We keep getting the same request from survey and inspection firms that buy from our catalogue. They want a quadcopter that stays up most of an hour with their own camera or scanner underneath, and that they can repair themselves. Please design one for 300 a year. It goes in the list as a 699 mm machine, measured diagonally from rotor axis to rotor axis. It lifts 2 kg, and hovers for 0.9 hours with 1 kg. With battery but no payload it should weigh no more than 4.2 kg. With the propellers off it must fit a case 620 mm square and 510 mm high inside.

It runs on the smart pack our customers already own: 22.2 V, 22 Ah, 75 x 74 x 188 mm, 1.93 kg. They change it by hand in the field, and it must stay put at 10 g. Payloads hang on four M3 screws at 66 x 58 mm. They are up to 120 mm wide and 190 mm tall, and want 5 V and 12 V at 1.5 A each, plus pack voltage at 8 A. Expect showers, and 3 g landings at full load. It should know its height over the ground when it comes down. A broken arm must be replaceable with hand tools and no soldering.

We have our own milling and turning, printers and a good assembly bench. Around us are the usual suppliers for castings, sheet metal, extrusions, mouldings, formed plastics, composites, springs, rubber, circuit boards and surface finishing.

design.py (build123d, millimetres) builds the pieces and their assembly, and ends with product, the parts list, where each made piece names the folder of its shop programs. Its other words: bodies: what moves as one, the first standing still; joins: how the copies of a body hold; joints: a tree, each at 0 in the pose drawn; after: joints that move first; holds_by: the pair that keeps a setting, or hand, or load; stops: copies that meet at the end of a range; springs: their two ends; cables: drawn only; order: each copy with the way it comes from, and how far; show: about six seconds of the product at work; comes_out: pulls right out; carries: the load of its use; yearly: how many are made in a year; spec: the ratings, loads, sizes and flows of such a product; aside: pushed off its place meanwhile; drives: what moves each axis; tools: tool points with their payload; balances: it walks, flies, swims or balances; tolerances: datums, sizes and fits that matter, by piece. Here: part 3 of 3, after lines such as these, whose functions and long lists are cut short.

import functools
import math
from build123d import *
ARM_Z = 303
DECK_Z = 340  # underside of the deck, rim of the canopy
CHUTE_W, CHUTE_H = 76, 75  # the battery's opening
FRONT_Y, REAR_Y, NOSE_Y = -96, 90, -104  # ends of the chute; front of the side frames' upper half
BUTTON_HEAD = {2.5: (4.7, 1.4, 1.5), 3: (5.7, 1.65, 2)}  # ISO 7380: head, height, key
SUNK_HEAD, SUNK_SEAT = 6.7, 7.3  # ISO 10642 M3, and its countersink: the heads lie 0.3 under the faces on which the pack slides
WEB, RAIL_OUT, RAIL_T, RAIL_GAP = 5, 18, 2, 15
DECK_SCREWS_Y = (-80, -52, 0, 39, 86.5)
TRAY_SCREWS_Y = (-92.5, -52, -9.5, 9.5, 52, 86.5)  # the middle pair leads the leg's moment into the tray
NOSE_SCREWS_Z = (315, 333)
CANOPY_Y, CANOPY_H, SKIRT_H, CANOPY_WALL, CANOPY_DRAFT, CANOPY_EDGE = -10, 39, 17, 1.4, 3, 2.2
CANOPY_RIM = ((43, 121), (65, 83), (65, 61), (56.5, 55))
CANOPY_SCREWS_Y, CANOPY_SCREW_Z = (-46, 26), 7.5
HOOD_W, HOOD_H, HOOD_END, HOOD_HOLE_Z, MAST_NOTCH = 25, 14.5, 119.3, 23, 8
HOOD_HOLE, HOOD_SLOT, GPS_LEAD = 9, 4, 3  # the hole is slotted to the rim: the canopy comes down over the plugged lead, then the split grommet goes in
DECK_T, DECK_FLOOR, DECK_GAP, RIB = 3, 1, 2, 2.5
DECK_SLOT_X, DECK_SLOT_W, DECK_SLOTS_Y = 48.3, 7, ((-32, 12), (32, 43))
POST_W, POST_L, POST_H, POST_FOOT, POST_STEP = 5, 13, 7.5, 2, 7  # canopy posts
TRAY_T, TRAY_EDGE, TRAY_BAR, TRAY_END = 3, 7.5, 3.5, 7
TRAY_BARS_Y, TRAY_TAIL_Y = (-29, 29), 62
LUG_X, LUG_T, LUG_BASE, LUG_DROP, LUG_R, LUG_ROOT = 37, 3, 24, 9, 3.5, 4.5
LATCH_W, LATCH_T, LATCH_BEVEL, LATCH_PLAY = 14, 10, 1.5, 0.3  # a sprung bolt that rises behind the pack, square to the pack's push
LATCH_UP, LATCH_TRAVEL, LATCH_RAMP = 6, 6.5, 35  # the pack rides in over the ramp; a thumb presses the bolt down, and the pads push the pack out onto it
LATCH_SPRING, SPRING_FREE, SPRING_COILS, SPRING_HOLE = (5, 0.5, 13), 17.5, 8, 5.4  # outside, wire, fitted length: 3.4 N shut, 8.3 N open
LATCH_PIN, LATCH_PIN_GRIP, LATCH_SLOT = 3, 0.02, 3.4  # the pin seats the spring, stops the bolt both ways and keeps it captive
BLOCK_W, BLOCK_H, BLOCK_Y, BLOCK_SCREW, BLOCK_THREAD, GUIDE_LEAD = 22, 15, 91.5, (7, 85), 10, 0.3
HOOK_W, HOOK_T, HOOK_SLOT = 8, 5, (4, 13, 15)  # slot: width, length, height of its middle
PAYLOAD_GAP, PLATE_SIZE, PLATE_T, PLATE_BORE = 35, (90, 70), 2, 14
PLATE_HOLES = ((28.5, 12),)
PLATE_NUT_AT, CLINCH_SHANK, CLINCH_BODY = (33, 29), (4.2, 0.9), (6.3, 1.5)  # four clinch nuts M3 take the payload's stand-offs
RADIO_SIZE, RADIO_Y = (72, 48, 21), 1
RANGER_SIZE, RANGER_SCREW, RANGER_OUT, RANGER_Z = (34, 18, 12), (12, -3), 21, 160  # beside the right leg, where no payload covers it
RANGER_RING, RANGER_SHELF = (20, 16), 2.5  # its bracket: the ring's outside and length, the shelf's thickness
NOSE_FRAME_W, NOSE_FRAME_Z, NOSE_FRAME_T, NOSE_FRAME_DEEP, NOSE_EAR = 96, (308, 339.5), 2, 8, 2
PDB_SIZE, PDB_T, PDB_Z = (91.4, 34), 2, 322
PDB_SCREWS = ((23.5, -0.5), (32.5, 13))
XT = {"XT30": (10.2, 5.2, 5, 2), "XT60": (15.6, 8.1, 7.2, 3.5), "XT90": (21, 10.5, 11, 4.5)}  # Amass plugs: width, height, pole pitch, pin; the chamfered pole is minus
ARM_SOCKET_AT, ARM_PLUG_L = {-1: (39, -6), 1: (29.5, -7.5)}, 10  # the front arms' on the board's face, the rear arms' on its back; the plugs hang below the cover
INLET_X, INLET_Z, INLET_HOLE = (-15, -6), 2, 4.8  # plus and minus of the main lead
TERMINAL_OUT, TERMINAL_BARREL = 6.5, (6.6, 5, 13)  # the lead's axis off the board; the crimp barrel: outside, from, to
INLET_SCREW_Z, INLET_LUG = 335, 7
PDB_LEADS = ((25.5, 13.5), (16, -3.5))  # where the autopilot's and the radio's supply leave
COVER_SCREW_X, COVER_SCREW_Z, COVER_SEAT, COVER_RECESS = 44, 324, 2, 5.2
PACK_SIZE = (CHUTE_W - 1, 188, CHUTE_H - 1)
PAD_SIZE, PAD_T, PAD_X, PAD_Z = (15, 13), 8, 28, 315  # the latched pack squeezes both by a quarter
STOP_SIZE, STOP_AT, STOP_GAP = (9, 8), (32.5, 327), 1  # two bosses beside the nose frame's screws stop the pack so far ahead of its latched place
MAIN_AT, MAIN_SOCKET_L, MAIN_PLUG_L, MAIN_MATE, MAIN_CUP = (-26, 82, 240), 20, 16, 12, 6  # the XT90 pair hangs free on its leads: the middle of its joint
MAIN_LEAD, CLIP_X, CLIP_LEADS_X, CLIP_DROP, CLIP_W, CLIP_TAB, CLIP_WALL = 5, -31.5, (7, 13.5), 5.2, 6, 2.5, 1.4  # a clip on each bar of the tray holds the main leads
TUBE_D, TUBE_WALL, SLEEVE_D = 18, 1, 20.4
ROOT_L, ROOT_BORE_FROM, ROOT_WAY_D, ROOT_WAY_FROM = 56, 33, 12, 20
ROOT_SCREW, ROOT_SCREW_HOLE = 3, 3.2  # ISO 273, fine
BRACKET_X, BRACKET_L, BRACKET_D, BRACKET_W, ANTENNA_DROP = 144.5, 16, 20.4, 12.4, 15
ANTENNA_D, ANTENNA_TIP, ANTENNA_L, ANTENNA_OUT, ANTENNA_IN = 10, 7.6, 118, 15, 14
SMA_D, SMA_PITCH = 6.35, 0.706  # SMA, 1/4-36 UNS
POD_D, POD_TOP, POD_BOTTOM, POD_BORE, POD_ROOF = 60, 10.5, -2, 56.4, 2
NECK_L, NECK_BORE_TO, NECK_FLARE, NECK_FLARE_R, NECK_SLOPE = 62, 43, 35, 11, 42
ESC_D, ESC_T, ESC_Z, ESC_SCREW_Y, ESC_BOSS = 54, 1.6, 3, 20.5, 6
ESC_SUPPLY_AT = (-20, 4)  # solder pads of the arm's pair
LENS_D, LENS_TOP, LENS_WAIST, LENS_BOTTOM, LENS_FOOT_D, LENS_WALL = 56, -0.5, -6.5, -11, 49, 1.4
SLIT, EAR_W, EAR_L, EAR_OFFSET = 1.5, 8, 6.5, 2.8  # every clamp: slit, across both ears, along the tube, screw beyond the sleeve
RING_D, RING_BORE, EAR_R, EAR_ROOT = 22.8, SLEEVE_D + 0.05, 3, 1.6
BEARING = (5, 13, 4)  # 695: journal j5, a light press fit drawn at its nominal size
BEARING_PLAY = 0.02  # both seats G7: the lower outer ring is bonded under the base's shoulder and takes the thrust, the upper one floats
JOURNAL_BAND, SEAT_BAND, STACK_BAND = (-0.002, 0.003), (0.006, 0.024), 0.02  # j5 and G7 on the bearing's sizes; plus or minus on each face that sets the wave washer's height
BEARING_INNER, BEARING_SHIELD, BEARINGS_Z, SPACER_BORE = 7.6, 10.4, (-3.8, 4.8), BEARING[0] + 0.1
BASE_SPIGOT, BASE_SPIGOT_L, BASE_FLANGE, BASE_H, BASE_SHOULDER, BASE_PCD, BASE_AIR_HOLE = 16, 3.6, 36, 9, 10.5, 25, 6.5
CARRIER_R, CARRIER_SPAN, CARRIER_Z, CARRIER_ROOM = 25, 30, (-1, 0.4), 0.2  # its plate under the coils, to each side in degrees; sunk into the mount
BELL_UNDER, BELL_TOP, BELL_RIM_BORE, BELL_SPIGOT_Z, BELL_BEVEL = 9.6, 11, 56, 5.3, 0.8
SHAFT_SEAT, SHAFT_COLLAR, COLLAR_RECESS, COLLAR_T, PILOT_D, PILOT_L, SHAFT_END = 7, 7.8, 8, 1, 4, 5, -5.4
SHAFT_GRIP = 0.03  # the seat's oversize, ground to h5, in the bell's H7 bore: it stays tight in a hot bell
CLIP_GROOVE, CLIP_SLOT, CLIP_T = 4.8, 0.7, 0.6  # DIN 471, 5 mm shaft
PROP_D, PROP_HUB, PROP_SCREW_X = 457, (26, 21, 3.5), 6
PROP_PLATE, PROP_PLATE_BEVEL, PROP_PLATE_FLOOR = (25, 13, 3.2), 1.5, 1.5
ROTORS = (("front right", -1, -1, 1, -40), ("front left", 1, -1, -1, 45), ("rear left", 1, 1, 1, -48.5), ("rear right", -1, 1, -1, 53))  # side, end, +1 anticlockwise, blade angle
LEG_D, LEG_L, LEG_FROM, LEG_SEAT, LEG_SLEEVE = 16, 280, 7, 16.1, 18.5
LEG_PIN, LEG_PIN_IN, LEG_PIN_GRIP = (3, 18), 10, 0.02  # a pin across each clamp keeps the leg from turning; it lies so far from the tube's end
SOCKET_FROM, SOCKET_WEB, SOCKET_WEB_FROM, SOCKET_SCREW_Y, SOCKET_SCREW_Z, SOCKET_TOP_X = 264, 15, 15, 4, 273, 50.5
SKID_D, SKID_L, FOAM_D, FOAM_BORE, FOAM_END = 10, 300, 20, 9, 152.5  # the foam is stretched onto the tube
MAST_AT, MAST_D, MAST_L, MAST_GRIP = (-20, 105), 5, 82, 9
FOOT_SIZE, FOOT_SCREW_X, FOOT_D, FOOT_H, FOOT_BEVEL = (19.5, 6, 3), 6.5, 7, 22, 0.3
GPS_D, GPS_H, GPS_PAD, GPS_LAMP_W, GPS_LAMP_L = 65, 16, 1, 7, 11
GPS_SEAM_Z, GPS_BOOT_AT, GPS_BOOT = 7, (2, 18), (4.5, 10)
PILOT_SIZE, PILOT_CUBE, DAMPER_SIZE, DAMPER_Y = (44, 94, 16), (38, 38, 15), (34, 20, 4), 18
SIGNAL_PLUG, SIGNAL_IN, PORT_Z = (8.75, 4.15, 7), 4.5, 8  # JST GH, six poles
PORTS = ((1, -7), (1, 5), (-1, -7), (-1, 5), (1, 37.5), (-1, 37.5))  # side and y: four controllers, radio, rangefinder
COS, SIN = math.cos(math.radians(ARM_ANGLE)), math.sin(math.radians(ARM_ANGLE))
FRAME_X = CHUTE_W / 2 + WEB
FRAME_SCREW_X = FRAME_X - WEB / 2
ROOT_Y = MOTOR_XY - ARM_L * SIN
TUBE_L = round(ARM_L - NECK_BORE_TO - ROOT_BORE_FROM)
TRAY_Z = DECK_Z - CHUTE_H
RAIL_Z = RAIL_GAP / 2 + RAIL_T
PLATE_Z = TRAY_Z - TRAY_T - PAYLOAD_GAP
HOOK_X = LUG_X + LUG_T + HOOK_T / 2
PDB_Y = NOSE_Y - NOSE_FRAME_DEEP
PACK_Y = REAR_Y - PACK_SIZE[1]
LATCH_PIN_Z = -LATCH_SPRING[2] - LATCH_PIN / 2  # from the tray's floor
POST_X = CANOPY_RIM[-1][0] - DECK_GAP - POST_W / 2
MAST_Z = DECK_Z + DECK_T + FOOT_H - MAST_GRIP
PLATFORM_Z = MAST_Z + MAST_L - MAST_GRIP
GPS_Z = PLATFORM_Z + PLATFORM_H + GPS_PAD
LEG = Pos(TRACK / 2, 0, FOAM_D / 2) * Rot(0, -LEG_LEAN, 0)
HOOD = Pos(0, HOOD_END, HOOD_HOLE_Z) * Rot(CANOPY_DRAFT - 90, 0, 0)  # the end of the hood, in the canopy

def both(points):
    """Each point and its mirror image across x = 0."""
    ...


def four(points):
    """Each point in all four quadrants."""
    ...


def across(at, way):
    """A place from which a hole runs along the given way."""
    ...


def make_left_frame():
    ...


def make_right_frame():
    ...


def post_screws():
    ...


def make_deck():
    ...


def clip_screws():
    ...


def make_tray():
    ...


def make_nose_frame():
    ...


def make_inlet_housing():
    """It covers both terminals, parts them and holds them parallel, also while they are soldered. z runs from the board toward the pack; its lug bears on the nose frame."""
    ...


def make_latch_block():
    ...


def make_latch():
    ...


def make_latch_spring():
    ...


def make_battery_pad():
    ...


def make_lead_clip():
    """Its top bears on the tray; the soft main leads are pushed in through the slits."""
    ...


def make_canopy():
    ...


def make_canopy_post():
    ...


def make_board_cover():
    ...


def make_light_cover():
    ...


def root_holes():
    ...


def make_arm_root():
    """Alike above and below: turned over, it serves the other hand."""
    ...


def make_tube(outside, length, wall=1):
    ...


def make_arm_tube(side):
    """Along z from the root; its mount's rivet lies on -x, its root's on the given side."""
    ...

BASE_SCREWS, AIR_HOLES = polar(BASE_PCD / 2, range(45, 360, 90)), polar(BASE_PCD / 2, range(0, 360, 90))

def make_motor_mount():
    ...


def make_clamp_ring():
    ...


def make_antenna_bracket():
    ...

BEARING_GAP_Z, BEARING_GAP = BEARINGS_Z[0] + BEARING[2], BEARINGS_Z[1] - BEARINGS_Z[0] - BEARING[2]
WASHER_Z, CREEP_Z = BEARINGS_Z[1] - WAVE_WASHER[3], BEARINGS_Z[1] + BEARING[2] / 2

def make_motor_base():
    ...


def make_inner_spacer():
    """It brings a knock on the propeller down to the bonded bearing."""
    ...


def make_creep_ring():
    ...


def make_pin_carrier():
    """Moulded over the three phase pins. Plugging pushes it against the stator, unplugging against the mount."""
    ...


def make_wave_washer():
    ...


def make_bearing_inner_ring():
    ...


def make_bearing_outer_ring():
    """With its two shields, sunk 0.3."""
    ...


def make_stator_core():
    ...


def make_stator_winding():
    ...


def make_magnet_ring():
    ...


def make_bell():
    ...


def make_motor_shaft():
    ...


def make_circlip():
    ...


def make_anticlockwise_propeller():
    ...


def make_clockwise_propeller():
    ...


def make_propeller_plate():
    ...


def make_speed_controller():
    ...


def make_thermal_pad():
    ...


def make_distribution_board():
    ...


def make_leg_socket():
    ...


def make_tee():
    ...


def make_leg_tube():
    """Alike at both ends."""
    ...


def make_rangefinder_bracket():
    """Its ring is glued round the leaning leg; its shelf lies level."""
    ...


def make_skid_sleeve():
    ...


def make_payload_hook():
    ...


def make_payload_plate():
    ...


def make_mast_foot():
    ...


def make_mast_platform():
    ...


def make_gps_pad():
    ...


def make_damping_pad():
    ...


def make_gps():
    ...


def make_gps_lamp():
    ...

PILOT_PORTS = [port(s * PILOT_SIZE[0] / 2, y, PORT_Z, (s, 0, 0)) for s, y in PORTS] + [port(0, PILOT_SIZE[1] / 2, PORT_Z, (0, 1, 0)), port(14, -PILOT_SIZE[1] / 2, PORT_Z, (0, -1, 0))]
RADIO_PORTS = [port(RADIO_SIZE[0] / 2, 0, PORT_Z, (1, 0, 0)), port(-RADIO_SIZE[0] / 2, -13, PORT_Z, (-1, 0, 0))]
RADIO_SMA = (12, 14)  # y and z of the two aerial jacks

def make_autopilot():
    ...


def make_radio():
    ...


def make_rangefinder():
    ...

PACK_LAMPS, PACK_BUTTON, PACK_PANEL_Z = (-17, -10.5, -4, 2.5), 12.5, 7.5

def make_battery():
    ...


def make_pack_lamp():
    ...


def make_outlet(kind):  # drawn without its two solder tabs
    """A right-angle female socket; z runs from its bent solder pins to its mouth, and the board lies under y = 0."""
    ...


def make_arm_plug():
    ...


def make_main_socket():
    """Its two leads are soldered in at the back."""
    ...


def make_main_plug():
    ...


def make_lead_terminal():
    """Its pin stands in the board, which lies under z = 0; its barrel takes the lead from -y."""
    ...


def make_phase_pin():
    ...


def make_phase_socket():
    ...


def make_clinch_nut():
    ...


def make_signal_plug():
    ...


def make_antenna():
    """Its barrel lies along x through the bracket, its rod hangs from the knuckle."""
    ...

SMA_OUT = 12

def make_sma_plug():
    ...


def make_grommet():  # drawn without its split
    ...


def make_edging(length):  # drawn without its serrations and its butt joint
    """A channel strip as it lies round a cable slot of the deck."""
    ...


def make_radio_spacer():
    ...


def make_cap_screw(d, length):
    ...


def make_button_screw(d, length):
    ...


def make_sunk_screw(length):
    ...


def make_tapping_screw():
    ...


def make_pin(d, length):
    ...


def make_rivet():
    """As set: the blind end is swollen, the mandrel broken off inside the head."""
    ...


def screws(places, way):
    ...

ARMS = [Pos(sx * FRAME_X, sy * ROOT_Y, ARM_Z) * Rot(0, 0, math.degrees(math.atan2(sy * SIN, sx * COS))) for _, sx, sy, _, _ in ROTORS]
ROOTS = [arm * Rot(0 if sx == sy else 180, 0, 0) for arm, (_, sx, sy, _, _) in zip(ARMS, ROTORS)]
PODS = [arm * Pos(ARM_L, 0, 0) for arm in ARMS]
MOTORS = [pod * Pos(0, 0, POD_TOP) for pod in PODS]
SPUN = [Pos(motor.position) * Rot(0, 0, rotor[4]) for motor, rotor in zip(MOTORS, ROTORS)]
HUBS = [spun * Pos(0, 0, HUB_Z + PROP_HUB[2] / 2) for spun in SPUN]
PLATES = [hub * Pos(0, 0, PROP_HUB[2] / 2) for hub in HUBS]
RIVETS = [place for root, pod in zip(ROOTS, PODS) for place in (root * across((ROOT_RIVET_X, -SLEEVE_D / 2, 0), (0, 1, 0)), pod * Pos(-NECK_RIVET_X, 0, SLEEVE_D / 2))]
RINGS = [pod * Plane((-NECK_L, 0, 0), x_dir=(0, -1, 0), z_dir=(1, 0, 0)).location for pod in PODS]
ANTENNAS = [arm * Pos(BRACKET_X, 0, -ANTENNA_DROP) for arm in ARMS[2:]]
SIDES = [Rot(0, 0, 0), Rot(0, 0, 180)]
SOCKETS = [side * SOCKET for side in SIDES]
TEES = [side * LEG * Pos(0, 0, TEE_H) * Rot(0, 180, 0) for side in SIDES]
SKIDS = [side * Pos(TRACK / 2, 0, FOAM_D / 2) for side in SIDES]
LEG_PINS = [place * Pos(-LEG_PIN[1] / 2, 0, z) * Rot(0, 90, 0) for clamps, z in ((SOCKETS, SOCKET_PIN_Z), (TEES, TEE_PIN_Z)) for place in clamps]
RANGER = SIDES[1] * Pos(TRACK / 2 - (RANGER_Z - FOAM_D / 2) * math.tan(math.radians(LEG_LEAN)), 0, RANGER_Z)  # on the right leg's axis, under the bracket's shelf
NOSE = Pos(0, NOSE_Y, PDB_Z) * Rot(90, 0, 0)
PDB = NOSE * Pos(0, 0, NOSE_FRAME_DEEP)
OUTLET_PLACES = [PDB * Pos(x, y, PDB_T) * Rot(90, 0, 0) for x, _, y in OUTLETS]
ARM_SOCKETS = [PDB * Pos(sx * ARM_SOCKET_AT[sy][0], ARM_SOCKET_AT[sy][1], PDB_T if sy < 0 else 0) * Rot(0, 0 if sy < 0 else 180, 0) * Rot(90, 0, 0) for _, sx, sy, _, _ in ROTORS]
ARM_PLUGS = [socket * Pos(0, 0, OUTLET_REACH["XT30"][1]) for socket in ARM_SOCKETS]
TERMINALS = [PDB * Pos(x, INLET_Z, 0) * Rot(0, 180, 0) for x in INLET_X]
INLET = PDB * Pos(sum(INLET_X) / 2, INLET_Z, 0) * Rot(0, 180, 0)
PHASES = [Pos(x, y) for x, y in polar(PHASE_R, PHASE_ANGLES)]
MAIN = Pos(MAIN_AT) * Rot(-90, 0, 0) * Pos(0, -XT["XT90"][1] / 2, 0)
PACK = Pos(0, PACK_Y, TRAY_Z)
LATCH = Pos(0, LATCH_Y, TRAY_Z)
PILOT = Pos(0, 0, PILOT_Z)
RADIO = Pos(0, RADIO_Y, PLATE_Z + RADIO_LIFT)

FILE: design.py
CLIPS = [Pos(x, y, TRAY_Z - TRAY_T) for x, y in clip_screws()]
EDGINGS = [(end - start, [Pos(x, y, DECK_Z) for x, y in both([(DECK_SLOT_X, (start + end) / 2)])]) for start, end in DECK_SLOTS_Y]
HOOKS = four([(HOOK_X, TRAY_BARS_Y[1])])
CANOPY_POSTS = both([(POST_X, y) for y in CANOPY_SCREWS_Y])
CANOPY_SEAT = CANOPY_RIM[-1][0] - (CANOPY_SCREW_Z - BUTTON_HEAD[2.5][0] / 2) * math.tan(math.radians(CANOPY_DRAFT))
SMA_PLACES = [a * across((-ANTENNA_IN, 0, 0), (1, 0, 0)) for a in ANTENNAS] + [RADIO * across((s * RADIO_SIZE[0] / 2, *RADIO_SMA), (-s, 0, 0)) for s in (1, -1)]
SIGNAL_PLACES = [PILOT * p for p in PILOT_PORTS] + [RADIO * p for p in RADIO_PORTS]
SINK = (SUNK_SEAT - SUNK_HEAD) / 2


def clamp_screw(place, outside):
    return place * across((EAR_W / 2, outside / 2 + EAR_OFFSET, EAR_L / 2), (-1, 0, 0))


def copies(piece, places):
    return [place * piece for place in places]


# ---- Wiring
def lead(d, colour, corners, body="frame", start_on=None):
    """A cable along straights between the corners, each corner bent at a little over three diameters."""
    corners = [Vector(c) for c in corners]
    ways = [(b - a).normalized() for a, b in zip(corners, corners[1:])]
    through = [(corners[0], ways[0])]
    for corner, before, after in zip(corners[1:], ways, ways[1:]):
        half = math.radians(before.get_angle(after)) / 2
        radius = 3.3 * d
        middle = corner + (after - before).normalized() * radius * (1 / math.cos(half) - 1)
        through += [(corner - before * radius * math.tan(half), before), *[(middle, (before + after).normalized())] * (half > 0.3), (corner + after * radius * math.tan(half), after)]
    through.append((corners[-1], ways[-1]))
    return {"d": d, "finish": colour + " rubber", "through": [[body if k > 1 else start_on or body, [round(v, 2) for v in at], [round(v, 3) for v in way]] for k, (at, way) in enumerate(through)]}


def at(place, x=0, y=0, z=0):
    return (place * Pos(x, y, z)).position


def on_arm_axis(sx, sy, x, z, aside=0):
    """Where a line along the arm, so far toward the body's middle, reaches that x."""
    return (sx * x, sy * (ROOT_Y + (x - FRAME_X) * SIN / COS - aside / COS), z)

def arm_leads(k):
    """One arm's supply pair and its signal lead. All four plugs are wired alike: black on the chamfered pole."""
    (_, sx, sy, _, _), pod, arm = ROTORS[k], PODS[k], ARMS[k]
    lane, wires = (52.5 if sy < 0 else 47.5), []
    for pole, colour in ((1, "red"), (-1, "black")):
        end = at(ARM_PLUGS[k], -pole * XT["XT30"][2] / 2, XT["XT30"][1] / 2, ARM_PLUG_L)
        over = 1 if abs(end.X) < ARM_SOCKET_AT[sy][0] else -1  # the inner pole's wire lies on top, and so outermost in the loop under the nose
        high, low, turn = ARM_Z + 1.6 * over, end.Z - 12 - 1.6 * over, (-98 if sy < 0 else -93) - 1.6 * over
        wires.append(lead(3, colour, [at(pod, ESC_SUPPLY_AT[0], pole * ESC_SUPPLY_AT[1], ESC_Z + 1.5), at(pod, -30, pole * 1.6, 4.6), at(pod, -46, pole * 1.6, 3), at(pod, -130, pole * 1.2, 1.5 + over * 1.2), at(arm, 70, 0, 1.6 * over),
                                      on_arm_axis(sx, sy, lane, high), (sx * lane, turn, high), (sx * (lane - 1 + 1.5 * over), turn - 5, low), (end.X, end.Y, low), end]))
    plug = at(SIGNAL_PLACES[PORTS.index((sx, -7 if sy < 0 else 5))], z=-SIGNAL_IN)
    return wires + [lead(1.6, "white", [at(pod, -24, 0, 0.6), at(pod, -45, 0, 0.3), at(pod, -NECK_L - 10, -3.8 * sx * sy, 0), on_arm_axis(sx, sy, 57.8, ARM_Z, 3.8), (sx * 57.8, sy * 16 + 2, ARM_Z), (sx * 57.8, plug.Y, ARM_Z + 14),
                                     (sx * DECK_SLOT_X, plug.Y, DECK_Z - 7), (sx * DECK_SLOT_X, plug.Y, plug.Z), plug])]


def body_leads():
    tips = [at(p, z=-SIGNAL_IN) for p in SIGNAL_PLACES]
    radio_out, ranger_out, gps_in, pilot_in, radio_in, radio_supply = tips[4:]
    wires, level, front = [], TRAY_Z - TRAY_T - CLIP_DROP, PACK_Y - STOP_GAP - MAIN_LEAD / 2 - 1.5
    for pole, colour, terminal, held in zip((1, -1), ("red", "black"), TERMINALS, (CLIP_X + out for out in CLIP_LEADS_X)):
        socket, plug = (at(MAIN, -pole * XT["XT90"][2] / 2, XT["XT90"][1] / 2, z) for z in (MAIN_CUP - MAIN_SOCKET_L, MAIN_PLUG_L))
        start, down = at(terminal, 0, -TERMINAL_BARREL[1], TERMINAL_OUT), held - 6
        wires.append(lead(MAIN_LEAD, "black", [start, (start.X, start.Y, 303), (down, front, 279), (down, front, 251), (held, -62, 252), (held, TRAY_BARS_Y[0] - 10, level),  # both in black braid
                                               (held, TRAY_BARS_Y[1] + 11.5, level), (socket.X, socket.Y - MAIN_CUP - 8.5, socket.Z), socket]))
        wires.append(lead(MAIN_LEAD, colour, [plug, (plug.X, plug.Y + 17, plug.Z), (plug.X, plug.Y + 17, 295), (plug.X, REAR_Y, 295)], "battery", "main plug"))
    (x, z), (x2, z2) = PDB_LEADS
    wires.append(lead(2.5, "black", [(x, PDB_Y - PDB_T - 1.3, PDB_Z + z), (x, PDB_Y - PDB_T - 1.3, pilot_in.Z), (pilot_in.X, -70, pilot_in.Z), pilot_in]))
    wires.append(lead(3, "black", [(x2, PDB_Y, PDB_Z + z2), (x2, PDB_Y + 10, PDB_Z + z2), (x2, PDB_Y + 10, 298), (26, PDB_Y + 10, 280), (26, PDB_Y + 10, 252), (12, -66, 244), (-55, -52, 244), (-55, radio_supply.Y, radio_supply.Z), radio_supply]))
    wires.append(lead(2, "black", [radio_out, (DECK_SLOT_X, radio_out.Y, radio_out.Z), (DECK_SLOT_X, radio_out.Y, DECK_Z - 7), (60.5, 36, ARM_Z + 14), (60.5, 30, ARM_Z - 14), (52, 16, 250), (52, radio_in.Y, radio_in.Z), radio_in]))
    wires.append(lead(2, "grey", [ranger_out, (-DECK_SLOT_X, ranger_out.Y, ranger_out.Z), (-DECK_SLOT_X, ranger_out.Y, DECK_Z - 7), (-60.5, 36, ARM_Z + 14), (-60.5, 30, ARM_Z - 14), (-73, 25, 228),
                                  at(RANGER, -RANGER_SIZE[0] / 2 - 8.5, -RANGER_OUT - 4, -3), at(RANGER, -RANGER_SIZE[0] / 2, -RANGER_OUT - 4, -3)]))
    hood, boot = DECK_Z + HOOD_HOLE_Z, at(Pos(*MAST_AT, GPS_Z), *GPS_BOOT_AT, -GPS_BOOT[1])
    wires.append(lead(GPS_LEAD, "black", [gps_in, (0, 62, gps_in.Z), (0, 90, hood), (0, 123, hood), (-7, 128, 398), (boot.X, boot.Y, boot.Z - 5), boot]))
    for k, sx in ((0, 1), (1, -1)):
        start, jack = at(SMA_PLACES[k], z=SMA_OUT), at(SMA_PLACES[k + 2], z=SMA_OUT)
        wires.append(lead(1.4, "black", [start, at(SMA_PLACES[k], z=SMA_OUT + 35), (sx * 66, 76, ARM_Z - 18), (sx * 56, 50, ARM_Z - 36), (sx * 58, jack.Y + 6, jack.Z + 8), (sx * 56, jack.Y, jack.Z), jack]))
    return wires


if __name__ == "__main__":
    assembly = Compound(children=[
        Pos(0, 0, TRAY_Z) * make_tray(),  # Battery tray-1
        Pos(CHUTE_W / 2, 0, ARM_Z) * make_left_frame(),  # Left frame-1
        Pos(-CHUTE_W / 2, 0, ARM_Z) * make_right_frame(),  # Right frame-1
        Pos(0, 0, DECK_Z) * make_deck(),  # Deck-1
        *copies(make_cap_screw(2.5, 6), screws([(x, y, TRAY_Z - TRAY_T) for x, y in both([(FRAME_SCREW_X, y) for y in TRAY_SCREWS_Y])], (0, 0, 1))),  # Tray screw
        *copies(make_cap_screw(2.5, 6), [Pos(x, y, DECK_Z + DECK_T) for x, y in both([(FRAME_SCREW_X, y) for y in DECK_SCREWS_Y])]),  # Deck screw
        *copies(make_edging(EDGINGS[0][0]), EDGINGS[0][1]),  # Long edging
        *copies(make_edging(EDGINGS[1][0]), EDGINGS[1][1]),  # Short edging
        NOSE * make_nose_frame(),  # Nose frame-1
        *copies(make_cap_screw(2.5, 6), [NOSE * Pos(x, y, NOSE_FRAME_T) for x, y in both([(FRAME_SCREW_X, z - PDB_Z) for z in NOSE_SCREWS_Z])]),  # Nose screw
        *copies(make_battery_pad(), [Pos(s * PAD_X, NOSE_Y, PAD_Z) * Rot(-90, 0, 0) for s in (1, -1)]),  # Battery pad
        PDB * make_distribution_board(),  # Distribution board-1
        *copies(make_cap_screw(2.5, 6), [PDB * Pos(x, y, PDB_T) for x, y in both(PDB_SCREWS)]),  # Board screw
        *copies(make_outlet("XT30"), OUTLET_PLACES[:2]),  # Small outlet
        OUTLET_PLACES[2] * make_outlet("XT60"),  # Large outlet-1
        *copies(make_outlet("XT30"), ARM_SOCKETS),  # Arm socket
        *copies(make_arm_plug(), ARM_PLUGS),  # Arm plug
        *copies(make_lead_terminal(), TERMINALS),  # Lead terminal
        INLET * make_inlet_housing(),  # Inlet housing-1
        NOSE * across((INLET_X[0], INLET_SCREW_Z - PDB_Z, 0), (0, 0, 1)) * make_tapping_screw(),  # Inlet screw-1
        PDB * make_board_cover(),  # Board cover-1
        *copies(make_cap_screw(2.5, 6), [PDB * Pos(x, y, COVER_SEAT) for x, y in both([(COVER_SCREW_X, COVER_SCREW_Z - PDB_Z)])]),  # Cover screw
        MAIN * make_main_socket(),  # Main socket-1
        MAIN * make_main_plug(),  # Main plug-1
        *copies(make_lead_clip(), CLIPS),  # Lead clip
        *copies(make_cap_screw(2.5, 5), [clip * across((0, 0, -CLIP_TAB), (0, 0, 1)) for clip in CLIPS]),  # Clip screw
        PACK * make_battery(),  # Battery-1
        *copies(make_pack_lamp(), [PACK * across((x, 0, PACK_PANEL_Z), (0, 1, 0)) for x in PACK_LAMPS]),  # Charge lamp
        Pos(0, BLOCK_Y, TRAY_Z - TRAY_T) * make_latch_block(),  # Latch block-1
        *copies(make_sunk_screw(10), [Pos(x, y, TRAY_Z - SINK) for x, y in both([BLOCK_SCREW])]),  # Block screw
        LATCH * make_latch(),  # Latch-1
        LATCH * Pos(0, 0, -LATCH_SPRING[2]) * make_latch_spring(),  # Latch spring-1
        LATCH * Pos(-BLOCK_W / 2, 0, LATCH_PIN_Z) * Rot(0, 90, 0) * make_pin(LATCH_PIN, BLOCK_W),  # Latch pin-1
        *copies(make_arm_root(), ROOTS),  # Arm root
        *copies(make_cap_screw(ROOT_SCREW, 6), [root * across((x, y, s * RAIL_Z), (0, 0, -s)) for root in ROOTS for s in (1, -1) for x, y in root_holes()]),  # Arm screw
        *copies(make_arm_tube(-1), [arm * Pos(ROOT_BORE_FROM, 0, 0) * Rot(0, 90, 0) for arm in ARMS[::2]]),  # Arm tube A
        *copies(make_arm_tube(1), [arm * Pos(ROOT_BORE_FROM, 0, 0) * Rot(0, 90, 0) for arm in ARMS[1::2]]),  # Arm tube B
        *copies(make_motor_mount(), PODS),  # Motor mount
        *copies(make_rivet(), RIVETS),  # Rivet
        *copies(make_clamp_ring(), RINGS),  # Clamp ring
        *copies(make_cap_screw(2.5, 8), [clamp_screw(ring, RING_D) for ring in RINGS]),  # Ring screw
        *copies(make_motor_base(), MOTORS),  # Motor base
        *copies(make_cap_screw(3, 8), [pod * across((x, y, POD_TOP - POD_ROOF), (0, 0, 1)) for pod in PODS for x, y in BASE_SCREWS]),  # Motor screw
        *copies(make_bearing_outer_ring(), [motor * Pos(0, 0, z) for motor in MOTORS for z in BEARINGS_Z]),  # Bearing outer ring
        *copies(make_bearing_inner_ring(), [motor * Pos(0, 0, z) for motor in MOTORS for z in BEARINGS_Z]),  # Bearing inner ring
        *copies(make_creep_ring(), [motor * Pos(0, 0, CREEP_Z) for motor in MOTORS]),  # Bearing O-ring
        *copies(make_wave_washer(), [motor * Pos(0, 0, WASHER_Z) for motor in MOTORS]),  # Wave washer
        *copies(make_inner_spacer(), [motor * Pos(0, 0, BEARING_GAP_Z) for motor in MOTORS]),  # Inner spacer
        *copies(make_stator_core(), MOTORS),  # Stator core
        *copies(make_stator_winding(), MOTORS),  # Stator winding
        *copies(make_magnet_ring(), SPUN),  # Magnet ring
        *copies(make_bell(), SPUN),  # Bell
        *copies(make_motor_shaft(), SPUN),  # Motor shaft
        *copies(make_circlip(), [spun * Pos(0, 0, BEARINGS_Z[0]) for spun in SPUN]),  # Circlip
        *copies(make_anticlockwise_propeller(), HUBS[::2]),  # Anticlockwise propeller
        *copies(make_clockwise_propeller(), HUBS[1::2]),  # Clockwise propeller
        *copies(make_propeller_plate(), PLATES),  # Propeller plate
        *copies(make_button_screw(3, 10), [plate * Pos(s * PROP_SCREW_X, 0, PROP_PLATE_FLOOR) for plate in PLATES for s in (1, -1)]),  # Propeller screw
        *copies(make_thermal_pad(), [pod * Pos(0, 0, ESC_Z) for pod in PODS]),  # Thermal pad
        *copies(make_pin_carrier(), MOTORS),  # Pin carrier
        *copies(make_phase_pin(), [motor * phase * Pos(0, 0, CARRIER_Z[1]) for motor in MOTORS for phase in PHASES]),  # Phase pin
        *copies(make_phase_socket(), [pod * phase * Pos(0, 0, ESC_Z) for pod in PODS for phase in PHASES]),  # Phase socket
        *copies(make_speed_controller(), [pod * Pos(0, 0, ESC_Z) * Rot(180, 0, 0) for pod in PODS]),  # Speed controller
        *copies(make_light_cover(), PODS),  # Light cover
        *copies(make_cap_screw(2, 8), [pod * across((0, s * ESC_SCREW_Y, LENS_TOP), (0, 0, 1)) for pod in PODS for s in (1, -1)]),  # Light screw
        *copies(make_antenna_bracket(), [arm * Plane((BRACKET_X, 0, 0), x_dir=(0, 1, 0), z_dir=(1, 0, 0)).location for arm in ARMS[2:]]),  # Antenna bracket
        *copies(make_antenna(), ANTENNAS),  # Antenna
        *copies(make_sma_plug(), SMA_PLACES),  # Aerial plug
        *copies(make_leg_socket(), SOCKETS),  # Leg socket
        *copies(make_button_screw(3, 8), [side * Pos(SOCKET_TOP_X, 0, ARM_Z - RAIL_GAP / 2) for side in SIDES]),  # Socket top screw
        *copies(make_sunk_screw(10), [side * across((CHUTE_W / 2 + SINK, s * SOCKET_SCREW_Y, SOCKET_SCREW_Z), (1, 0, 0)) for side in SIDES for s in (1, -1)]),  # Socket screw
        *copies(make_leg_tube(), [side * LEG * Pos(0, 0, LEG_FROM) for side in SIDES]),  # Leg tube
        *copies(make_pin(*LEG_PIN), LEG_PINS),  # Leg pin
        *copies(make_tee(), TEES),  # Tee
        *copies(make_cap_screw(2.5, 8), [clamp_screw(place, LEG_SLEEVE) for place in SOCKETS + TEES]),  # Leg screw
        *copies(make_tube(SKID_D, SKID_L), [skid * Pos(0, SKID_L / 2, 0) * Rot(90, 0, 0) for skid in SKIDS]),  # Skid tube
        *copies(make_skid_sleeve(), [skid * Pos(0, s * FOAM_END, 0) * Rot(s * 90, 0, 0) for skid in SKIDS for s in (1, -1)]),  # Skid sleeve
        *copies(make_payload_hook(), [Plane((x, y, PLATE_Z), x_dir=(0, 1, 0), z_dir=(1, 0, 0)).location for x, y in HOOKS]),  # Payload hook
        *copies(make_cap_screw(2.5, 8), [across((x + math.copysign(HOOK_T / 2, x), y, PLATE_Z + PAYLOAD_GAP - LUG_DROP), (-x, 0, 0)) for x, y in HOOKS]),  # Hook screw
        Pos(0, 0, PLATE_Z) * make_payload_plate(),  # Payload plate-1
        *copies(make_clinch_nut(), [Pos(x, y, PLATE_Z) for x, y in four([PLATE_NUT_AT])]),  # Payload nut
        *copies(make_cap_screw(2.5, 6), screws([(x, y, PLATE_Z - PLATE_T) for x, y in HOOKS], (0, 0, 1))),  # Plate screw
        RADIO * make_radio(),  # Radio-1
        *copies(make_radio_spacer(), [Pos(x, y, PLATE_Z) for x, y in four(PLATE_HOLES[:1])]),  # Radio spacer
        *copies(make_button_screw(2.5, 10), screws([(x, y, PLATE_Z - PLATE_T) for x, y in four(PLATE_HOLES[:1])], (0, 0, 1))),  # Radio screw
        RANGER * make_rangefinder_bracket(),  # Rangefinder bracket-1
        RANGER * Pos(0, -RANGER_OUT, 0) * make_rangefinder(),  # Rangefinder-1
        *copies(make_button_screw(2.5, 6), [RANGER * Pos(x, y - RANGER_OUT, RANGER_SHELF) for x, y in both([RANGER_SCREW])]),  # Rangefinder screw
        *copies(make_damping_pad(), [Pos(0, s * DAMPER_Y, DECK_Z + DECK_FLOOR) for s in (1, -1)]),  # Damping pad
        PILOT * make_autopilot(),  # Autopilot-1
        *copies(make_signal_plug(), SIGNAL_PLACES),  # Signal plug
        Pos(*MAST_AT, DECK_Z + DECK_T) * make_mast_foot(),  # Mast foot-1
        *copies(make_cap_screw(2.5, 6), [Pos(MAST_AT[0] + s * FOOT_SCREW_X, MAST_AT[1], DECK_Z + DECK_T + FOOT_SIZE[2]) for s in (1, -1)]),  # Mast screw
        Pos(*MAST_AT, MAST_Z) * make_tube(MAST_D, MAST_L),  # Mast rod-1
        Pos(*MAST_AT, PLATFORM_Z) * make_mast_platform(),  # Mast platform-1
        Pos(*MAST_AT, GPS_Z - GPS_PAD) * make_gps_pad(),  # GPS pad-1
        Pos(*MAST_AT, GPS_Z) * make_gps(),  # GPS-1
        *copies(make_gps_lamp(), [Pos(*MAST_AT, GPS_Z) * side for side in SIDES]),  # GPS lamp
        *copies(make_canopy_post(), [Plane((x, y, DECK_Z + DECK_T), x_dir=(0, CANOPY_Y - y, 0), z_dir=(CANOPY_Y - y, 0, 0)).location for x, y in CANOPY_POSTS]),  # Canopy post
        *copies(make_cap_screw(2.5, 5), [Pos(x, y, DECK_Z + DECK_T + POST_FOOT) for x, y in post_screws()]),  # Post screw
        Pos(0, CANOPY_Y, DECK_Z) * make_canopy(),  # Canopy-1
        Pos(0, CANOPY_Y, DECK_Z) * HOOD * make_grommet(),  # Grommet-1
        *copies(make_button_screw(2.5, 6), [across((math.copysign(CANOPY_SEAT, x), y, DECK_Z + CANOPY_SCREW_Z), (-x, 0, 0)) for x, y in CANOPY_POSTS]),  # Canopy screw
    ])


def made(folder, material="aluminium 6061-T6", finish="black anodised", **more):
    return {"folder": folder, "material": material, "finish": finish, **more}


def unit(name, material, finish, grams, **more):
    return {"bought": name, "material": material, "finish": finish, "grams": grams, **more}


def carbon(name, outside, length, kind="roll-wrapped"):
    return unit(f"{kind} carbon {name}", "carbon fibre", "#2b2b2e plastic", round(math.pi * (outside - 1) * length * 0.00155, 1))


def screw(name, finish="blackened steel"):
    return {"bought": name, "finish": finish}


def thread(male, d, pitch, start, end):
    return {"male": male, "d": d, "pitch": pitch, "from": list(start), "to": list(end)}


def names(piece, count, first=1):
    return [f"{piece}-{n}" for n in range(first, first + count)]


def share(piece, k, each=1):
    """The copies of a piece that belong to arm or side k."""
    return names(piece, each, k * each + 1)


def put(what, way=None, travel=0):
    step = {"put": [what] if isinstance(what, str) else what}
    return {**step, "from": [round(v, 4) for v in way], "travel": travel} if way else step


def way(place, x=0, y=0, z=0):
    return tuple(at(place, x, y, z) - at(place))


def propeller(k):
    return f"{'Clockwise' if k % 2 else 'Anticlockwise'} propeller-{k // 2 + 1}"


def arm_tube(k):
    return f"Arm tube {'AB'[k % 2]}-{k // 2 + 1}"


ABOVE, BELOW, AHEAD, ASTERN = (0, 0, 1), (0, 0, -1), (0, -1, 0), (0, 1, 0)
MOTOR_SET = "frameless outrunner motor 5505, 350 KV, 24 slots 28 poles, 6S, 15 A continuous, 30 A peak"


def arm_steps(k):
    """One arm is built aside, motor and all, and slid between the rails."""
    n, out, sx = k + 1, way(ARMS[k], x=1), ROTORS[k][1]
    upper, lower = ([f"Bearing {ring} ring-{2 * k + i}" for ring in ("outer", "inner")] for i in (2, 1))
    rotor = [put(f"Bell-{n}"), put(f"Motor shaft-{n}", ABOVE, 30), put(f"Magnet ring-{n}", BELOW, 20), put(upper, BELOW, 20), put(f"Inner spacer-{n}", BELOW, 20)]
    # No press force passes the balls: the upper bearing is pushed on by its inner ring, and a sleeve backs the lower inner ring while the shaft goes in.
    motor = [put(f"Motor base-{n}"), put(lower, BELOW, 20), put([f"Stator core-{n}", f"Stator winding-{n}"], BELOW, 20),
             {"group": f"carrier {n}", "steps": [put(f"Pin carrier-{n}"), put(share("Phase pin", k, 3), BELOW, 15)]}, put(f"@carrier {n}", BELOW, 15),  # its pins go into the mould
             put(f"Wave washer-{n}", ABOVE, 15), put(f"Bearing O-ring-{n}", ABOVE, 10), {"group": f"rotor {n}", "steps": rotor}, put(f"@rotor {n}", ABOVE, 30), put(f"Circlip-{n}", BELOW, 10)]
    controller = [put(f"Speed controller-{n}"), put(share("Phase socket", k, 3), BELOW, 10)]
    mount = [put(f"Motor mount-{n}"), put(f"Clamp ring-{n}", [-v for v in out], 15)]
    arm = [put(f"Arm root-{n}"), put(arm_tube(k), out, 40), put(f"Rivet-{2 * n - 1}", way(ROOTS[k], y=-1), 15), *[put(f"Antenna bracket-{k - 1}", out, 130)] * (k > 1),
           {"group": f"mount {n}", "steps": mount}, put(f"@mount {n}", out, 30), put(f"Rivet-{2 * n}", ABOVE, 15), put(f"Ring screw-{n}", way(RINGS[k], x=1), 15),
           {"group": f"motor {n}", "steps": motor}, put(f"@motor {n}", ABOVE, 20), put(share("Motor screw", k, 4), BELOW, 25),
           put(f"Thermal pad-{n}", BELOW, 20), {"group": f"controller {n}", "steps": controller}, put(f"@controller {n}", BELOW, 20), put(f"Light cover-{n}", BELOW, 20), put(share("Light screw", k, 2), BELOW, 25)]
    return [{"group": f"arm {n}", "steps": arm}, put(f"@arm {n}", (sx, 0, 0), 40), put(share("Arm screw", k, 4)[:2], way(ROOTS[k], z=1), 12), put(share("Arm screw", k, 4)[2:], way(ROOTS[k], z=-1), 12)]


def side_steps(k):
    n, inward = k + 1, way(SIDES[k], x=-1)
    frame = [put(("Left frame-1", "Right frame-1")[k]), put(f"Leg socket-{n}", way(SIDES[k], x=1), 30), put(share("Socket screw", k, 2), inward, 15), put(f"Socket top screw-{n}", ABOVE, 25)]
    return [{"group": f"side {n}", "steps": frame}, put(f"@side {n}", ABOVE, 30)]


def leg_steps(k):
    n, down = k + 1, way(SOCKETS[k], z=-1)
    leg = [put(f"Tee-{n}"), put(f"Skid tube-{n}", ASTERN, 180), put(f"Skid sleeve-{2 * k + 1}", ASTERN, 160), put(f"Skid sleeve-{2 * k + 2}", AHEAD, 160),
           put(f"Leg tube-{n}", [-v for v in down], 30), put(f"Leg pin-{n + 2}", way(TEES[k], x=1), 20), put(f"Leg screw-{n + 2}", way(TEES[k], x=1), 15),
           *[put("Rangefinder bracket-1", [-v for v in down], 140), put("Rangefinder-1", BELOW, 15), put(names("Rangefinder screw", 2), ABOVE, 12)] * (k > 0)]
    return [{"group": f"leg {n}", "steps": leg}, put(f"@leg {n}", down, 35), put(f"Leg pin-{n}", way(SOCKETS[k], x=1), 20), put(f"Leg screw-{n}", way(SOCKETS[k], x=1), 15)]


def arm_joins(k):
    n = k + 1
    return [[arm_tube(k), f"Arm root-{n}", "glue"], [arm_tube(k), f"Motor mount-{n}", "glue"], [f"Clamp ring-{n}", f"Motor mount-{n}", "clamp"],
            [f"Stator core-{n}", f"Motor base-{n}", "glue"], [f"Magnet ring-{n}", f"Bell-{n}", "glue"], [f"Motor shaft-{n}", f"Bell-{n}", "press"],
            [f"Bearing outer ring-{2 * n - 1}", f"Motor base-{n}", "glue"], *[[ring, f"Motor shaft-{n}", "press"] for ring in share("Bearing inner ring", k, 2)],
            [f"Pin carrier-{n}", f"Motor base-{n}", "glue"], [f"Arm socket-{n}", "Distribution board-1", "solder"],
            *(join for pin, socket in zip(share("Phase pin", k, 3), share("Phase socket", k, 3))
              for join in ([f"Pin carrier-{n}", pin, "overmould"], [pin, f"Stator winding-{n}", "solder"], [socket, f"Speed controller-{n}", "solder"], [pin, socket, "press"])),
            [f"Arm plug-{n}", f"Arm socket-{n}", "press"]]  # sprung contacts hold the plug and the pins


def side_joins(k):
    n = k + 1
    return [[f"Leg tube-{n}", f"Leg socket-{n}", "clamp"], [f"Leg tube-{n}", f"Tee-{n}", "clamp"], [f"Leg pin-{n}", f"Leg socket-{n}", "press"], [f"Leg pin-{n + 2}", f"Tee-{n}", "press"], [f"Skid tube-{n}", f"Tee-{n}", "glue"], *[[sleeve, f"Skid tube-{n}", "press"] for sleeve in share("Skid sleeve", k, 2)],
            [f"Antenna bracket-{n}", arm_tube(k + 2), "glue"], [f"Antenna-{n}", f"Antenna bracket-{n}", "press"], [f"Damping pad-{n}", "Deck-1", "glue"], [f"Damping pad-{n}", "Autopilot-1", "glue"]]

def motor_tolerances():
    """The bearings' fits, the bell's press fit, and the faces that set the wave washer's height and the circlip's room."""
    ring, flank, ledge = (BEARING[0] + SHAFT_SEAT) / 4, (BEARING[0] + CLIP_GROOVE) / 4, (BASE_SHOULDER + BEARING[1]) / 4
    shoulder = BEARINGS_Z[1] + BEARING[2]
    seats = [{"at": [0, 0, z], "d": BEARING[1] + BEARING_PLAY, "size": [round(v - BEARING_PLAY, 3) for v in SEAT_BAND]} for z in (BEARING_GAP_Z - 1, BEARINGS_Z[1] + 0.5, shoulder - 0.5)]
    return {
        "Motor shaft": {"features": [{"at": [BEARING[0] / 2, 0, BEARINGS_Z[1]], "size": list(JOURNAL_BAND)}, {"at": [(SHAFT_SEAT + SHAFT_GRIP) / 2, 0, BELL_TOP], "size": "h5"},
                                     *({"at": [r, 0, z], "place": STACK_BAND} for r, z in ((ring, shoulder), (flank, BEARINGS_Z[0] - CLIP_T)))]},
        "Motor base": {"features": [*seats, *({"at": [ledge, 0, z], "place": STACK_BAND} for z in (BEARING_GAP_Z, WASHER_Z))]},
        "Inner spacer": {"datums": [[ring, 0, 0]], "features": [{"at": [ring, 0, BEARING_GAP], "place": STACK_BAND}]},
    }


def spin(turns):
    return {f"{name} rotor": 360 * turns * hand for name, _, _, hand, _ in ROTORS}


product = {
    "name": "Industrial quadcopter, 699 mm",
    "yearly": 300,
    "pieces": {
        "Battery tray": made("battery_tray"), "Left frame": made("left_frame"), "Right frame": made("right_frame"), "Deck": made("deck"), "Nose frame": made("nose_frame", "aluminium 7075-T6"),
        "Latch block": made("latch_block"), "Latch": made("latch", "acetal (POM)", "black plastic"), "Latch spring": made("latch_spring", "stainless steel 304", "stainless steel"),
        "Canopy post": made("canopy_post"), "Payload hook": made("payload_hook"),
        "Arm root": made("arm_root"), "Motor mount": made("motor_mount"), "Clamp ring": made("clamp_ring"), "Motor base": made("motor_base"),
        "Pin carrier": made("pin_carrier", "PBT-GF30 V0", "black plastic"), "Inner spacer": made("inner_spacer", "stainless steel 303", "stainless steel"),
        "Bell": made("bell"), "Propeller plate": made("propeller_plate"), "Motor shaft": made("motor_shaft", "stainless steel 420", "stainless steel"),
        "Leg socket": made("leg_socket"), "Tee": made("tee"), "Mast foot": made("mast_foot"), "Mast platform": made("mast_platform"),
        "Payload plate": made("payload_plate"),
        "Canopy": made("canopy", "ASA", "#f0202a plastic"), "Board cover": made("board_cover", "ASA", "black plastic"), "Light cover": made("light_cover", "PC", "white plastic"),
        "Antenna bracket": made("antenna_bracket", "PA12", "black plastic"), "Rangefinder bracket": made("rangefinder_bracket", "PA12", "black plastic"), "Lead clip": made("lead_clip", "PA12", "black plastic"), "Inlet housing": made("inlet_housing", "PA12", "black plastic"),
        "Thermal pad": made("thermal_pad", "silicone", "grey rubber"),  # ceramic-filled gap pad
        "Skid sleeve": made("skid_sleeve", "foam", "#333032 rubber"), "Battery pad": made("battery_pad", "foam", "black rubber"), "Damping pad": made("damping_pad", "foam", "grey rubber"), "GPS pad": made("gps_pad", "foam", "black rubber"),
        "Distribution board": made("distribution_board", "FR4", "black"), "Speed controller": made("speed_controller", "FR4", "green"),
        "Arm tube A": carbon("tube 18 x 16, cut to length and drilled", TUBE_D, TUBE_L), "Arm tube B": carbon("tube 18 x 16, cut to length and drilled on the other side", TUBE_D, TUBE_L),
        "Leg tube": carbon("tube 16 x 14 x 280, drilled across at both ends", LEG_D, LEG_L), "Skid tube": carbon("tube 10 x 8 x 300", SKID_D, SKID_L), "Mast rod": carbon("tube 5 x 3 x 82", MAST_D, MAST_L, "pultruded"),
        "Anticlockwise propeller": unit("carbon propeller 18 x 6.1, anticlockwise", "carbon fibre", "#3a383c plastic", 21),
        "Clockwise propeller": unit("carbon propeller 18 x 6.1, clockwise", "carbon fibre", "#3a383c plastic", 21),
        "Stator core": unit(MOTOR_SET, "silicon steel", "dark grey steel", 27), "Stator winding": unit(MOTOR_SET, "copper", "copper", 24),
        "Magnet ring": unit(MOTOR_SET, "steel and neodymium", "blackened steel", 18),
        "Bearing outer ring": {"bought": "BEARING 695"}, "Bearing inner ring": {"bought": "BEARING 695"}, "Bearing O-ring": {"bought": "ORING 13x1"},
        "Wave washer": unit("wave spring washer for a 13 mm bore, 12.6 x 10 x 0.2, 15 N at 0.8 high", "spring steel", "bright steel", 0.072, flexible=True),
        "Phase pin": unit("2 mm gold bullet pin with solder cup, 14 long, 30 A peak", "brass", "gold", 0.35), "Phase socket": unit("2 mm gold bullet socket, 3 x 6, 30 A peak", "brass", "gold", 0.2),
        "Circlip": unit("shaft circlip DIN 471 5 x 0.6, groove 4.8 x 0.7", "spring steel", "blackened spring steel", 0.09, flexible=True),
        "Battery": unit("lithium-ion smart battery 6S 22.2 V 22 Ah, with protection board and thermistor", "lithium-ion cells in a PC case", "black plastic", 1930),
        "Charge lamp": unit("lithium-ion smart battery 6S 22.2 V 22 Ah, with protection board and thermistor", "PC", "light grey plastic", 0.1),
        "Main plug": unit("XT90-S anti-spark plug, 90 A", "PA6", "yellow plastic", 8), "Main socket": unit("XT90 in-line socket with sheath, 90 A", "PA6", "dark grey plastic", 7),
        "Lead terminal": unit("right-angle solder-in crimp terminal for 10 AWG, 100 A", "copper", "tin", 3),
        "Small outlet": unit("XT30PW board socket, 30 A peak", "PA6", "yellow plastic", 1.5), "Large outlet": unit("XT60PW board socket, 60 A peak", "PA6", "yellow plastic", 4),
        "Arm socket": unit("XT30PW board socket, black, 30 A peak", "PA6", "black plastic", 1.5), "Arm plug": unit("XT30U plug, 30 A peak", "PA6", "black plastic", 1),
        "Signal plug": unit("JST GH latching plug, 6 poles", "PBT", "black plastic", 0.2),
        "Autopilot": unit("autopilot with gyroscopes, accelerometers and barometer, 5 V 3 W", "ABS", "dark grey plastic", 73),
        "GPS": unit("GNSS receiver with compass and arming button, 5 V 0.5 W", "ABS", "black plastic", 48),
        "GPS lamp": unit("GNSS receiver with compass and arming button, 5 V 0.5 W", "PC", "white plastic", 0.3),
        "Radio": unit("control and video radio, 2.4 GHz, 12 V 6 W", "aluminium", "black anodised", 75,
                      threads=[thread(False, 2.5, 0.45, (x, y - RADIO_Y, 0), (x, y - RADIO_Y, 5)) for x, y in four(PLATE_HOLES[:1])]
                      + [thread(False, SMA_D, SMA_PITCH, (s * RADIO_SIZE[0] / 2, *RADIO_SMA), (s * (RADIO_SIZE[0] / 2 - 6), *RADIO_SMA)) for s in (1, -1)]),
        "Rangefinder": unit("lidar rangefinder with brass inserts, 5 V 0.4 W", "ABS", "black plastic", 8,
                            threads=[thread(False, 2.5, 0.45, (x, y, 0), (x, y, -5)) for x, y in both([RANGER_SCREW])]),
        "Antenna": unit("dipole antenna 2.4 GHz, SMA, right angle", "TPE", "black plastic", 9, threads=[thread(False, SMA_D, SMA_PITCH, (-ANTENNA_IN, 0, 0), (6 - ANTENNA_IN, 0, 0))]),
        "Aerial plug": unit("SMA connector on RG178 lead", "brass", "gold", 2, threads=[thread(True, SMA_D, SMA_PITCH, (0, 0, 0), (0, 0, -5))]),
        "Grommet": unit("split rubber grommet for a 9 mm hole, 9 x 3, 1.5 mm panel", "rubber", "black rubber", 0.5),
        "Long edging": unit("serrated grommet edging for 3 mm sheet, 96 long", "TPE", "black plastic", 0.4), "Short edging": unit("serrated grommet edging for 3 mm sheet, 30 long", "TPE", "black plastic", 0.1),
        "Radio spacer": unit("round spacer M2.5 x 5, bore 2.7, outside 5, nylon", "PA6", "black plastic", 0.08), "Payload nut": {"bought": "CLINCH M3"},
        "Latch pin": screw("ISO2338 3x22", "stainless steel"), "Leg pin": screw("ISO2338 3x18", "stainless steel"), "Inlet screw": screw("TAPPING 2.2x6.5", "stainless steel"),
        "Rivet": unit("blind rivet 2.4 x 6, dome, black stainless steel, grip 2 to 4", "stainless steel 304", "blackened steel", 0.3, set=True),  # aluminium would corrode in wet carbon
        # All machine screws are stainless and have a nylon locking patch (DIN 267-28), which unlike a liquid doesn't craze the covers; named by their plain standards
        **{name: screw("ISO4762 M2.5x8") for name in ("Ring screw", "Leg screw", "Hook screw")},
        **{name: screw("ISO4762 M2.5x6") for name in ("Tray screw", "Deck screw", "Nose screw", "Board screw", "Cover screw", "Plate screw", "Mast screw")},
        "Arm screw": screw("ISO4762 M3x6"), "Radio screw": screw("ISO7380 M2.5x10"), "Rangefinder screw": screw("ISO7380 M2.5x6"), "Clip screw": screw("ISO4762 M2.5x5"),
        **{name: screw("ISO10642 M3x10") for name in ("Block screw", "Socket screw")},
        "Post screw": screw("ISO4762 M2.5x5"), "Canopy screw": screw("ISO7380 M2.5x6", "stainless steel"), "Socket top screw": screw("ISO7380 M3x8"),
        "Motor screw": screw("ISO4762 M3x8"), "Propeller screw": screw("ISO7380 M3x10"), "Light screw": screw("ISO4762 M2x8", "stainless steel"),
    },
    "bodies": {
        "frame": ["Battery tray-1"],
        **{f"{name} rotor": [*(f"{piece}-{k + 1}" for piece in ("Bell", "Magnet ring", "Motor shaft", "Inner spacer", "Circlip", "Propeller plate")), propeller(k), *share("Propeller screw", k, 2), *share("Bearing inner ring", k, 2)]
           for k, (name, *_) in enumerate(ROTORS)},
        "battery": ["Battery-1", *names("Charge lamp", 4)],
        "main plug": ["Main plug-1"],
        "latch": ["Latch-1"],
    },
    "joins": [
        *(join for k in range(4) for join in arm_joins(k)), *(join for k in range(2) for join in side_joins(k)),
        *[[outlet, "Distribution board-1", "solder"] for outlet in (*names("Small outlet", 2), "Large outlet-1", *names("Lead terminal", 2))],
        *[[nut, "Payload plate-1", "press"] for nut in names("Payload nut", 4)], *[[pad, "Nose frame-1", "glue"] for pad in names("Battery pad", 2)],
        *[[plug, "Autopilot-1", "press"] for plug in names("Signal plug", 8)], *[[plug, "Radio-1", "press"] for plug in names("Signal plug", 2, 9)],  # they latch
        *[[lamp, "Battery-1", "glue"] for lamp in names("Charge lamp", 4)],  # as the pack is sold
        *[[edging, "Deck-1", "snap"] for edging in (*names("Long edging", 2), *names("Short edging", 2))],
        ["Latch pin-1", "Latch block-1", "press"], ["Rangefinder bracket-1", "Leg tube-2", "glue"], ["Mast rod-1", "Mast foot-1", "glue"], ["Mast rod-1", "Mast platform-1", "glue"], ["GPS pad-1", "Mast platform-1", "glue"], ["GPS pad-1", "GPS-1", "glue"],
    ],
    "joints": [
        *({"name": f"{name} rotor", "type": "hinge", "on": "frame", "moves": f"{name} rotor", "at": list(motor.position), "axis": [0, 0, 1]} for (name, *_), motor in zip(ROTORS, MOTORS)),
        {"name": "latch", "type": "slide", "on": "frame", "moves": "latch", "at": list(LATCH.position), "axis": [0, 0, -1], "range": [0, LATCH_TRAVEL]},
        {"name": "main plug", "type": "slide", "on": "frame", "moves": "main plug", "at": list(MAIN.position), "axis": [0, 1, 0], "range": [0, PACK_SIZE[1] + LATCH_T + 2], "comes_out": True,
         "holds_by": ["Main plug-1", "Main socket-1"]},  # its sprung contacts hold it; free after 12 mm, it then leaves with the pack on its leads
        {"name": "battery", "type": "slide", "on": "frame", "moves": "battery", "at": [0, 0, TRAY_Z], "axis": [0, 1, 0], "range": [-STOP_GAP, PACK_SIZE[1] + LATCH_T + 2], "comes_out": True,
         "after": {"latch": LATCH_TRAVEL, "main plug": 95}},
    ],
    "stops": [{"joint": "battery", "at": -STOP_GAP, "between": ["Battery-1", "Nose frame-1"]}, {"joint": "main plug", "at": 0, "between": ["Main plug-1", "Main socket-1"]},
              *({"joint": "latch", "at": end, "between": ["Latch-1", "Latch pin-1"]} for end in (0, LATCH_TRAVEL))],
    "springs": [{"copy": "Latch spring-1", "from": ["frame", list(at(LATCH, z=-LATCH_SPRING[2]))], "to": ["latch", list(LATCH.position)]}],
    # 0.0273 N m/A. Rated: 15 A, 25 W in the copper, about 45 K over the air that the bell draws up through light cover, mount and base. Hover with 2 kg takes 0.35 N m. Peak: the controller's 26 A.
    "drives": [{"joint": f"{name} rotor", "by": [f"Stator core-{k + 1}", f"Magnet ring-{k + 1}"], "rated": 0.4, "peak": 0.7, "speed": 5200 * 6} for k, (name, *_) in enumerate(ROTORS)],
    "tools": [{"on": "Payload plate-1", "at": [0, 0, PLATE_Z - PLATE_T], "payload_kg": 2}],
    "balances": True,
    # Pack rail, 22.2 V (25.2 V full), 24 A in hover with 1 kg, 31 A with 2 kg and 87 A at full thrust: battery, 10 AWG pair, keyed XT90-S, 10 AWG pair, crimp terminals in their housing, distribution board with its shunts.
    #   The pack's own board cuts a short circuit; it is charged off the aircraft. Pulling the XT90 cuts every drive.
    #   Each motor: XT30, 16 AWG pair through the arm, its 45 A speed controller, three bullet pins. No brakes or encoders: commutation is by back EMF.
    #   Each controller reads its own shunt and holds 21 A from the pack and 26 A in the phases (0.7 N m), whatever the throttle and the pack's voltage.
    #   The autopilot eases all four throttles to hold the pack's whole current, payload included, to the main plug's 90 A.
    #   It also lights the arm's lamps, and has its throttle by a white lead from the autopilot, whose ground it takes through 100 ohms: under 2 mA of the motor's return goes that way.
    #   The XT60 outlet gives the payload the pack's voltage through a 10 A fuse.
    # Payload's 12 V and 5 V rails, 3 A each, from two converters on the distribution board: one XT30 outlet each, through a 2 A fuse.
    # Radio's 12 V rail, 1 A, from a third that no payload shares, by its own lead.
    # Autopilot's 5 V rail, 2 A, from a fourth, by a six-pole lead with two 1 A contacts each for 5 V and ground, which also brings it the pack's voltage, divided by 16, and the pack's current, 1 V for 60 A.
    #   The autopilot feeds and reads the GPS and compass (lead through the hood) and the rangefinder, and talks to the radio; the radio reaches each antenna by coaxial lead.
    #   The arming button in the GPS and the radio's motor cut stop the throttle signal of all four controllers.
    #   Each pair or bundle of signal wires is drawn as one cable
    "cables": [*(wire for k in range(4) for wire in arm_leads(k)), *body_leads()],
    "order": [
        put("Battery tray-1"),
        {"group": "latch", "steps": [put("Latch block-1"), put("Latch-1", ABOVE, 25), put("Latch spring-1", BELOW, 25), put("Latch pin-1", (1, 0, 0), 25)]},  # a punch holds the spring back while the pin goes in
        put("@latch", BELOW, 20), put(names("Block screw", 2), ABOVE, 15), put(names("Lead clip", 2), BELOW, 20), put(names("Clip screw", 2), BELOW, 15),
        *side_steps(0), *side_steps(1), put(names("Tray screw", 2 * len(TRAY_SCREWS_Y)), BELOW, 15),
        put("Nose frame-1", AHEAD, 20), put(names("Nose screw", 4), AHEAD, 15), put(names("Battery pad", 2), ASTERN, 20),
        {"group": "board", "steps": [put("Distribution board-1"), put([*names("Arm socket", 2, 3), *names("Lead terminal", 2)], ASTERN, 15), put("Inlet housing-1", ASTERN, 15),  # the back first, its tabs trimmed flush
                                     put([*names("Small outlet", 2), "Large outlet-1", *names("Arm socket", 2)], AHEAD, 15)]},
        put("@board", AHEAD, 20), put(names("Board screw", 4), AHEAD, 15), put("Inlet screw-1", ASTERN, 15), put("Main socket-1", BELOW, 20),
        put("Deck-1", ABOVE, 20), put(names("Deck screw", 10), ABOVE, 15), put(names("Canopy post", 4), ABOVE, 15), put(names("Post screw", 4), ABOVE, 15),
        put([*names("Long edging", 2), *names("Short edging", 2)], ABOVE, 10),
        {"group": "mast", "steps": [put("Mast foot-1"), put("Mast rod-1", ABOVE, 15), put("Mast platform-1", ABOVE, 15)]}, put("@mast", ABOVE, 15), put(names("Mast screw", 2), ABOVE, 15),
        *(step for k in range(4) for step in arm_steps(k)), put(names("Arm plug", 4), BELOW, 15),
        *(step for n, (x, _) in enumerate(HOOKS, 1) for step in (put(f"Payload hook-{n}", BELOW, 20), put(f"Hook screw-{n}", (math.copysign(1, x), 0, 0), 12))),
        {"group": "payload plate", "steps": [put("Payload plate-1"), put(names("Payload nut", 4), ABOVE, 10),
                                             put(names("Radio spacer", 4), ABOVE, 10), put("Radio-1", ABOVE, 15), put(names("Radio screw", 4), BELOW, 12),
                                             *(put(f"Signal plug-{n}", way(place, z=1), 12) for n, place in enumerate(SIGNAL_PLACES, 1) if n > len(PILOT_PORTS))]},
        put("@payload plate", BELOW, 40), put(names("Plate screw", 4), BELOW, 12),
        *(put(f"Antenna-{k + 1}", way(ANTENNAS[k], x=1), 25) for k in range(2)), *(put(f"Aerial plug-{n}", way(place, z=1), 10) for n, place in enumerate(SMA_PLACES, 1)),
        *leg_steps(0), *leg_steps(1),
        put(names("Damping pad", 2), ABOVE, 15), put("Autopilot-1", ABOVE, 20), *(put(f"Signal plug-{n}", way(place, z=1), 8) for n, place in enumerate(SIGNAL_PLACES[:len(PILOT_PORTS)], 1)),
        put("Board cover-1", AHEAD, 25), put(names("Cover screw", 2), AHEAD, 20),
        put("GPS pad-1", ABOVE, 10), put(["GPS-1", *names("GPS lamp", 2)], ABOVE, 10),
        {"put": ["Canopy-1"], "path": [[0, 0, 42], [0, -60, 0]]}, put("Grommet-1", way(HOOD, z=1), 10), *(put(f"Canopy screw-{n}", (math.copysign(1, x), 0, 0), 12) for n, (x, _) in enumerate(CANOPY_POSTS, 1)),
        {**put(["Battery-1", *names("Charge lamp", 4)], ASTERN, 210), "aside": {"Latch-1": [0, 0, -LATCH_TRAVEL]}},
        *(step for k in range(4) for step in (put(propeller(k), ABOVE, 15), put(f"Propeller plate-{k + 1}", ABOVE, 10), put(share("Propeller screw", k, 2), ABOVE, 15))),
        put("Main plug-1", ASTERN, 30),  # last: no drive is live while the propellers go on
    ],
    "show": [
        {"move": {"latch": LATCH_TRAVEL}, "seconds": 0.3}, {"move": {"battery": 120, "main plug": 120}, "seconds": 0.8}, {"move": {"battery": 0, "main plug": 0}, "seconds": 0.8}, {"move": {"latch": 0}, "seconds": 0.2},
        {"move": spin(1), "seconds": 1.2}, {"move": spin(7), "seconds": 2.8, "steady": True},
    ],
    "tolerances": motor_tolerances(),
    "carries": [{"on": ["Payload plate-1"], "newtons": 20}],
    "spec": {"grams": 3800, "volts": 22.2, "watts": 530, "run_hours": 0.9, "mates": [["Motor base-1", "PCD 25"]],
             "loads": [*({"on": mount, "newtons": 28.4, "way": [0, 0, 1]} for mount in names("Motor mount", 4)),  # each rotor's full thrust
                       {"on": "Payload plate-1", "newtons": 40, "way": [0, 0, -1]},  # 2 kg at full thrust
                       {"on": "Latch-1", "newtons": 190, "way": [0, 1, 0], "at": [0, REAR_Y, TRAY_Z + LATCH_UP - 1.5]},  # the pack at 10 g, tail first
                       {"on": "Deck-1", "newtons": 170, "way": [0, 0, -1]}]},  # 5.8 kg landing at 3 g
}
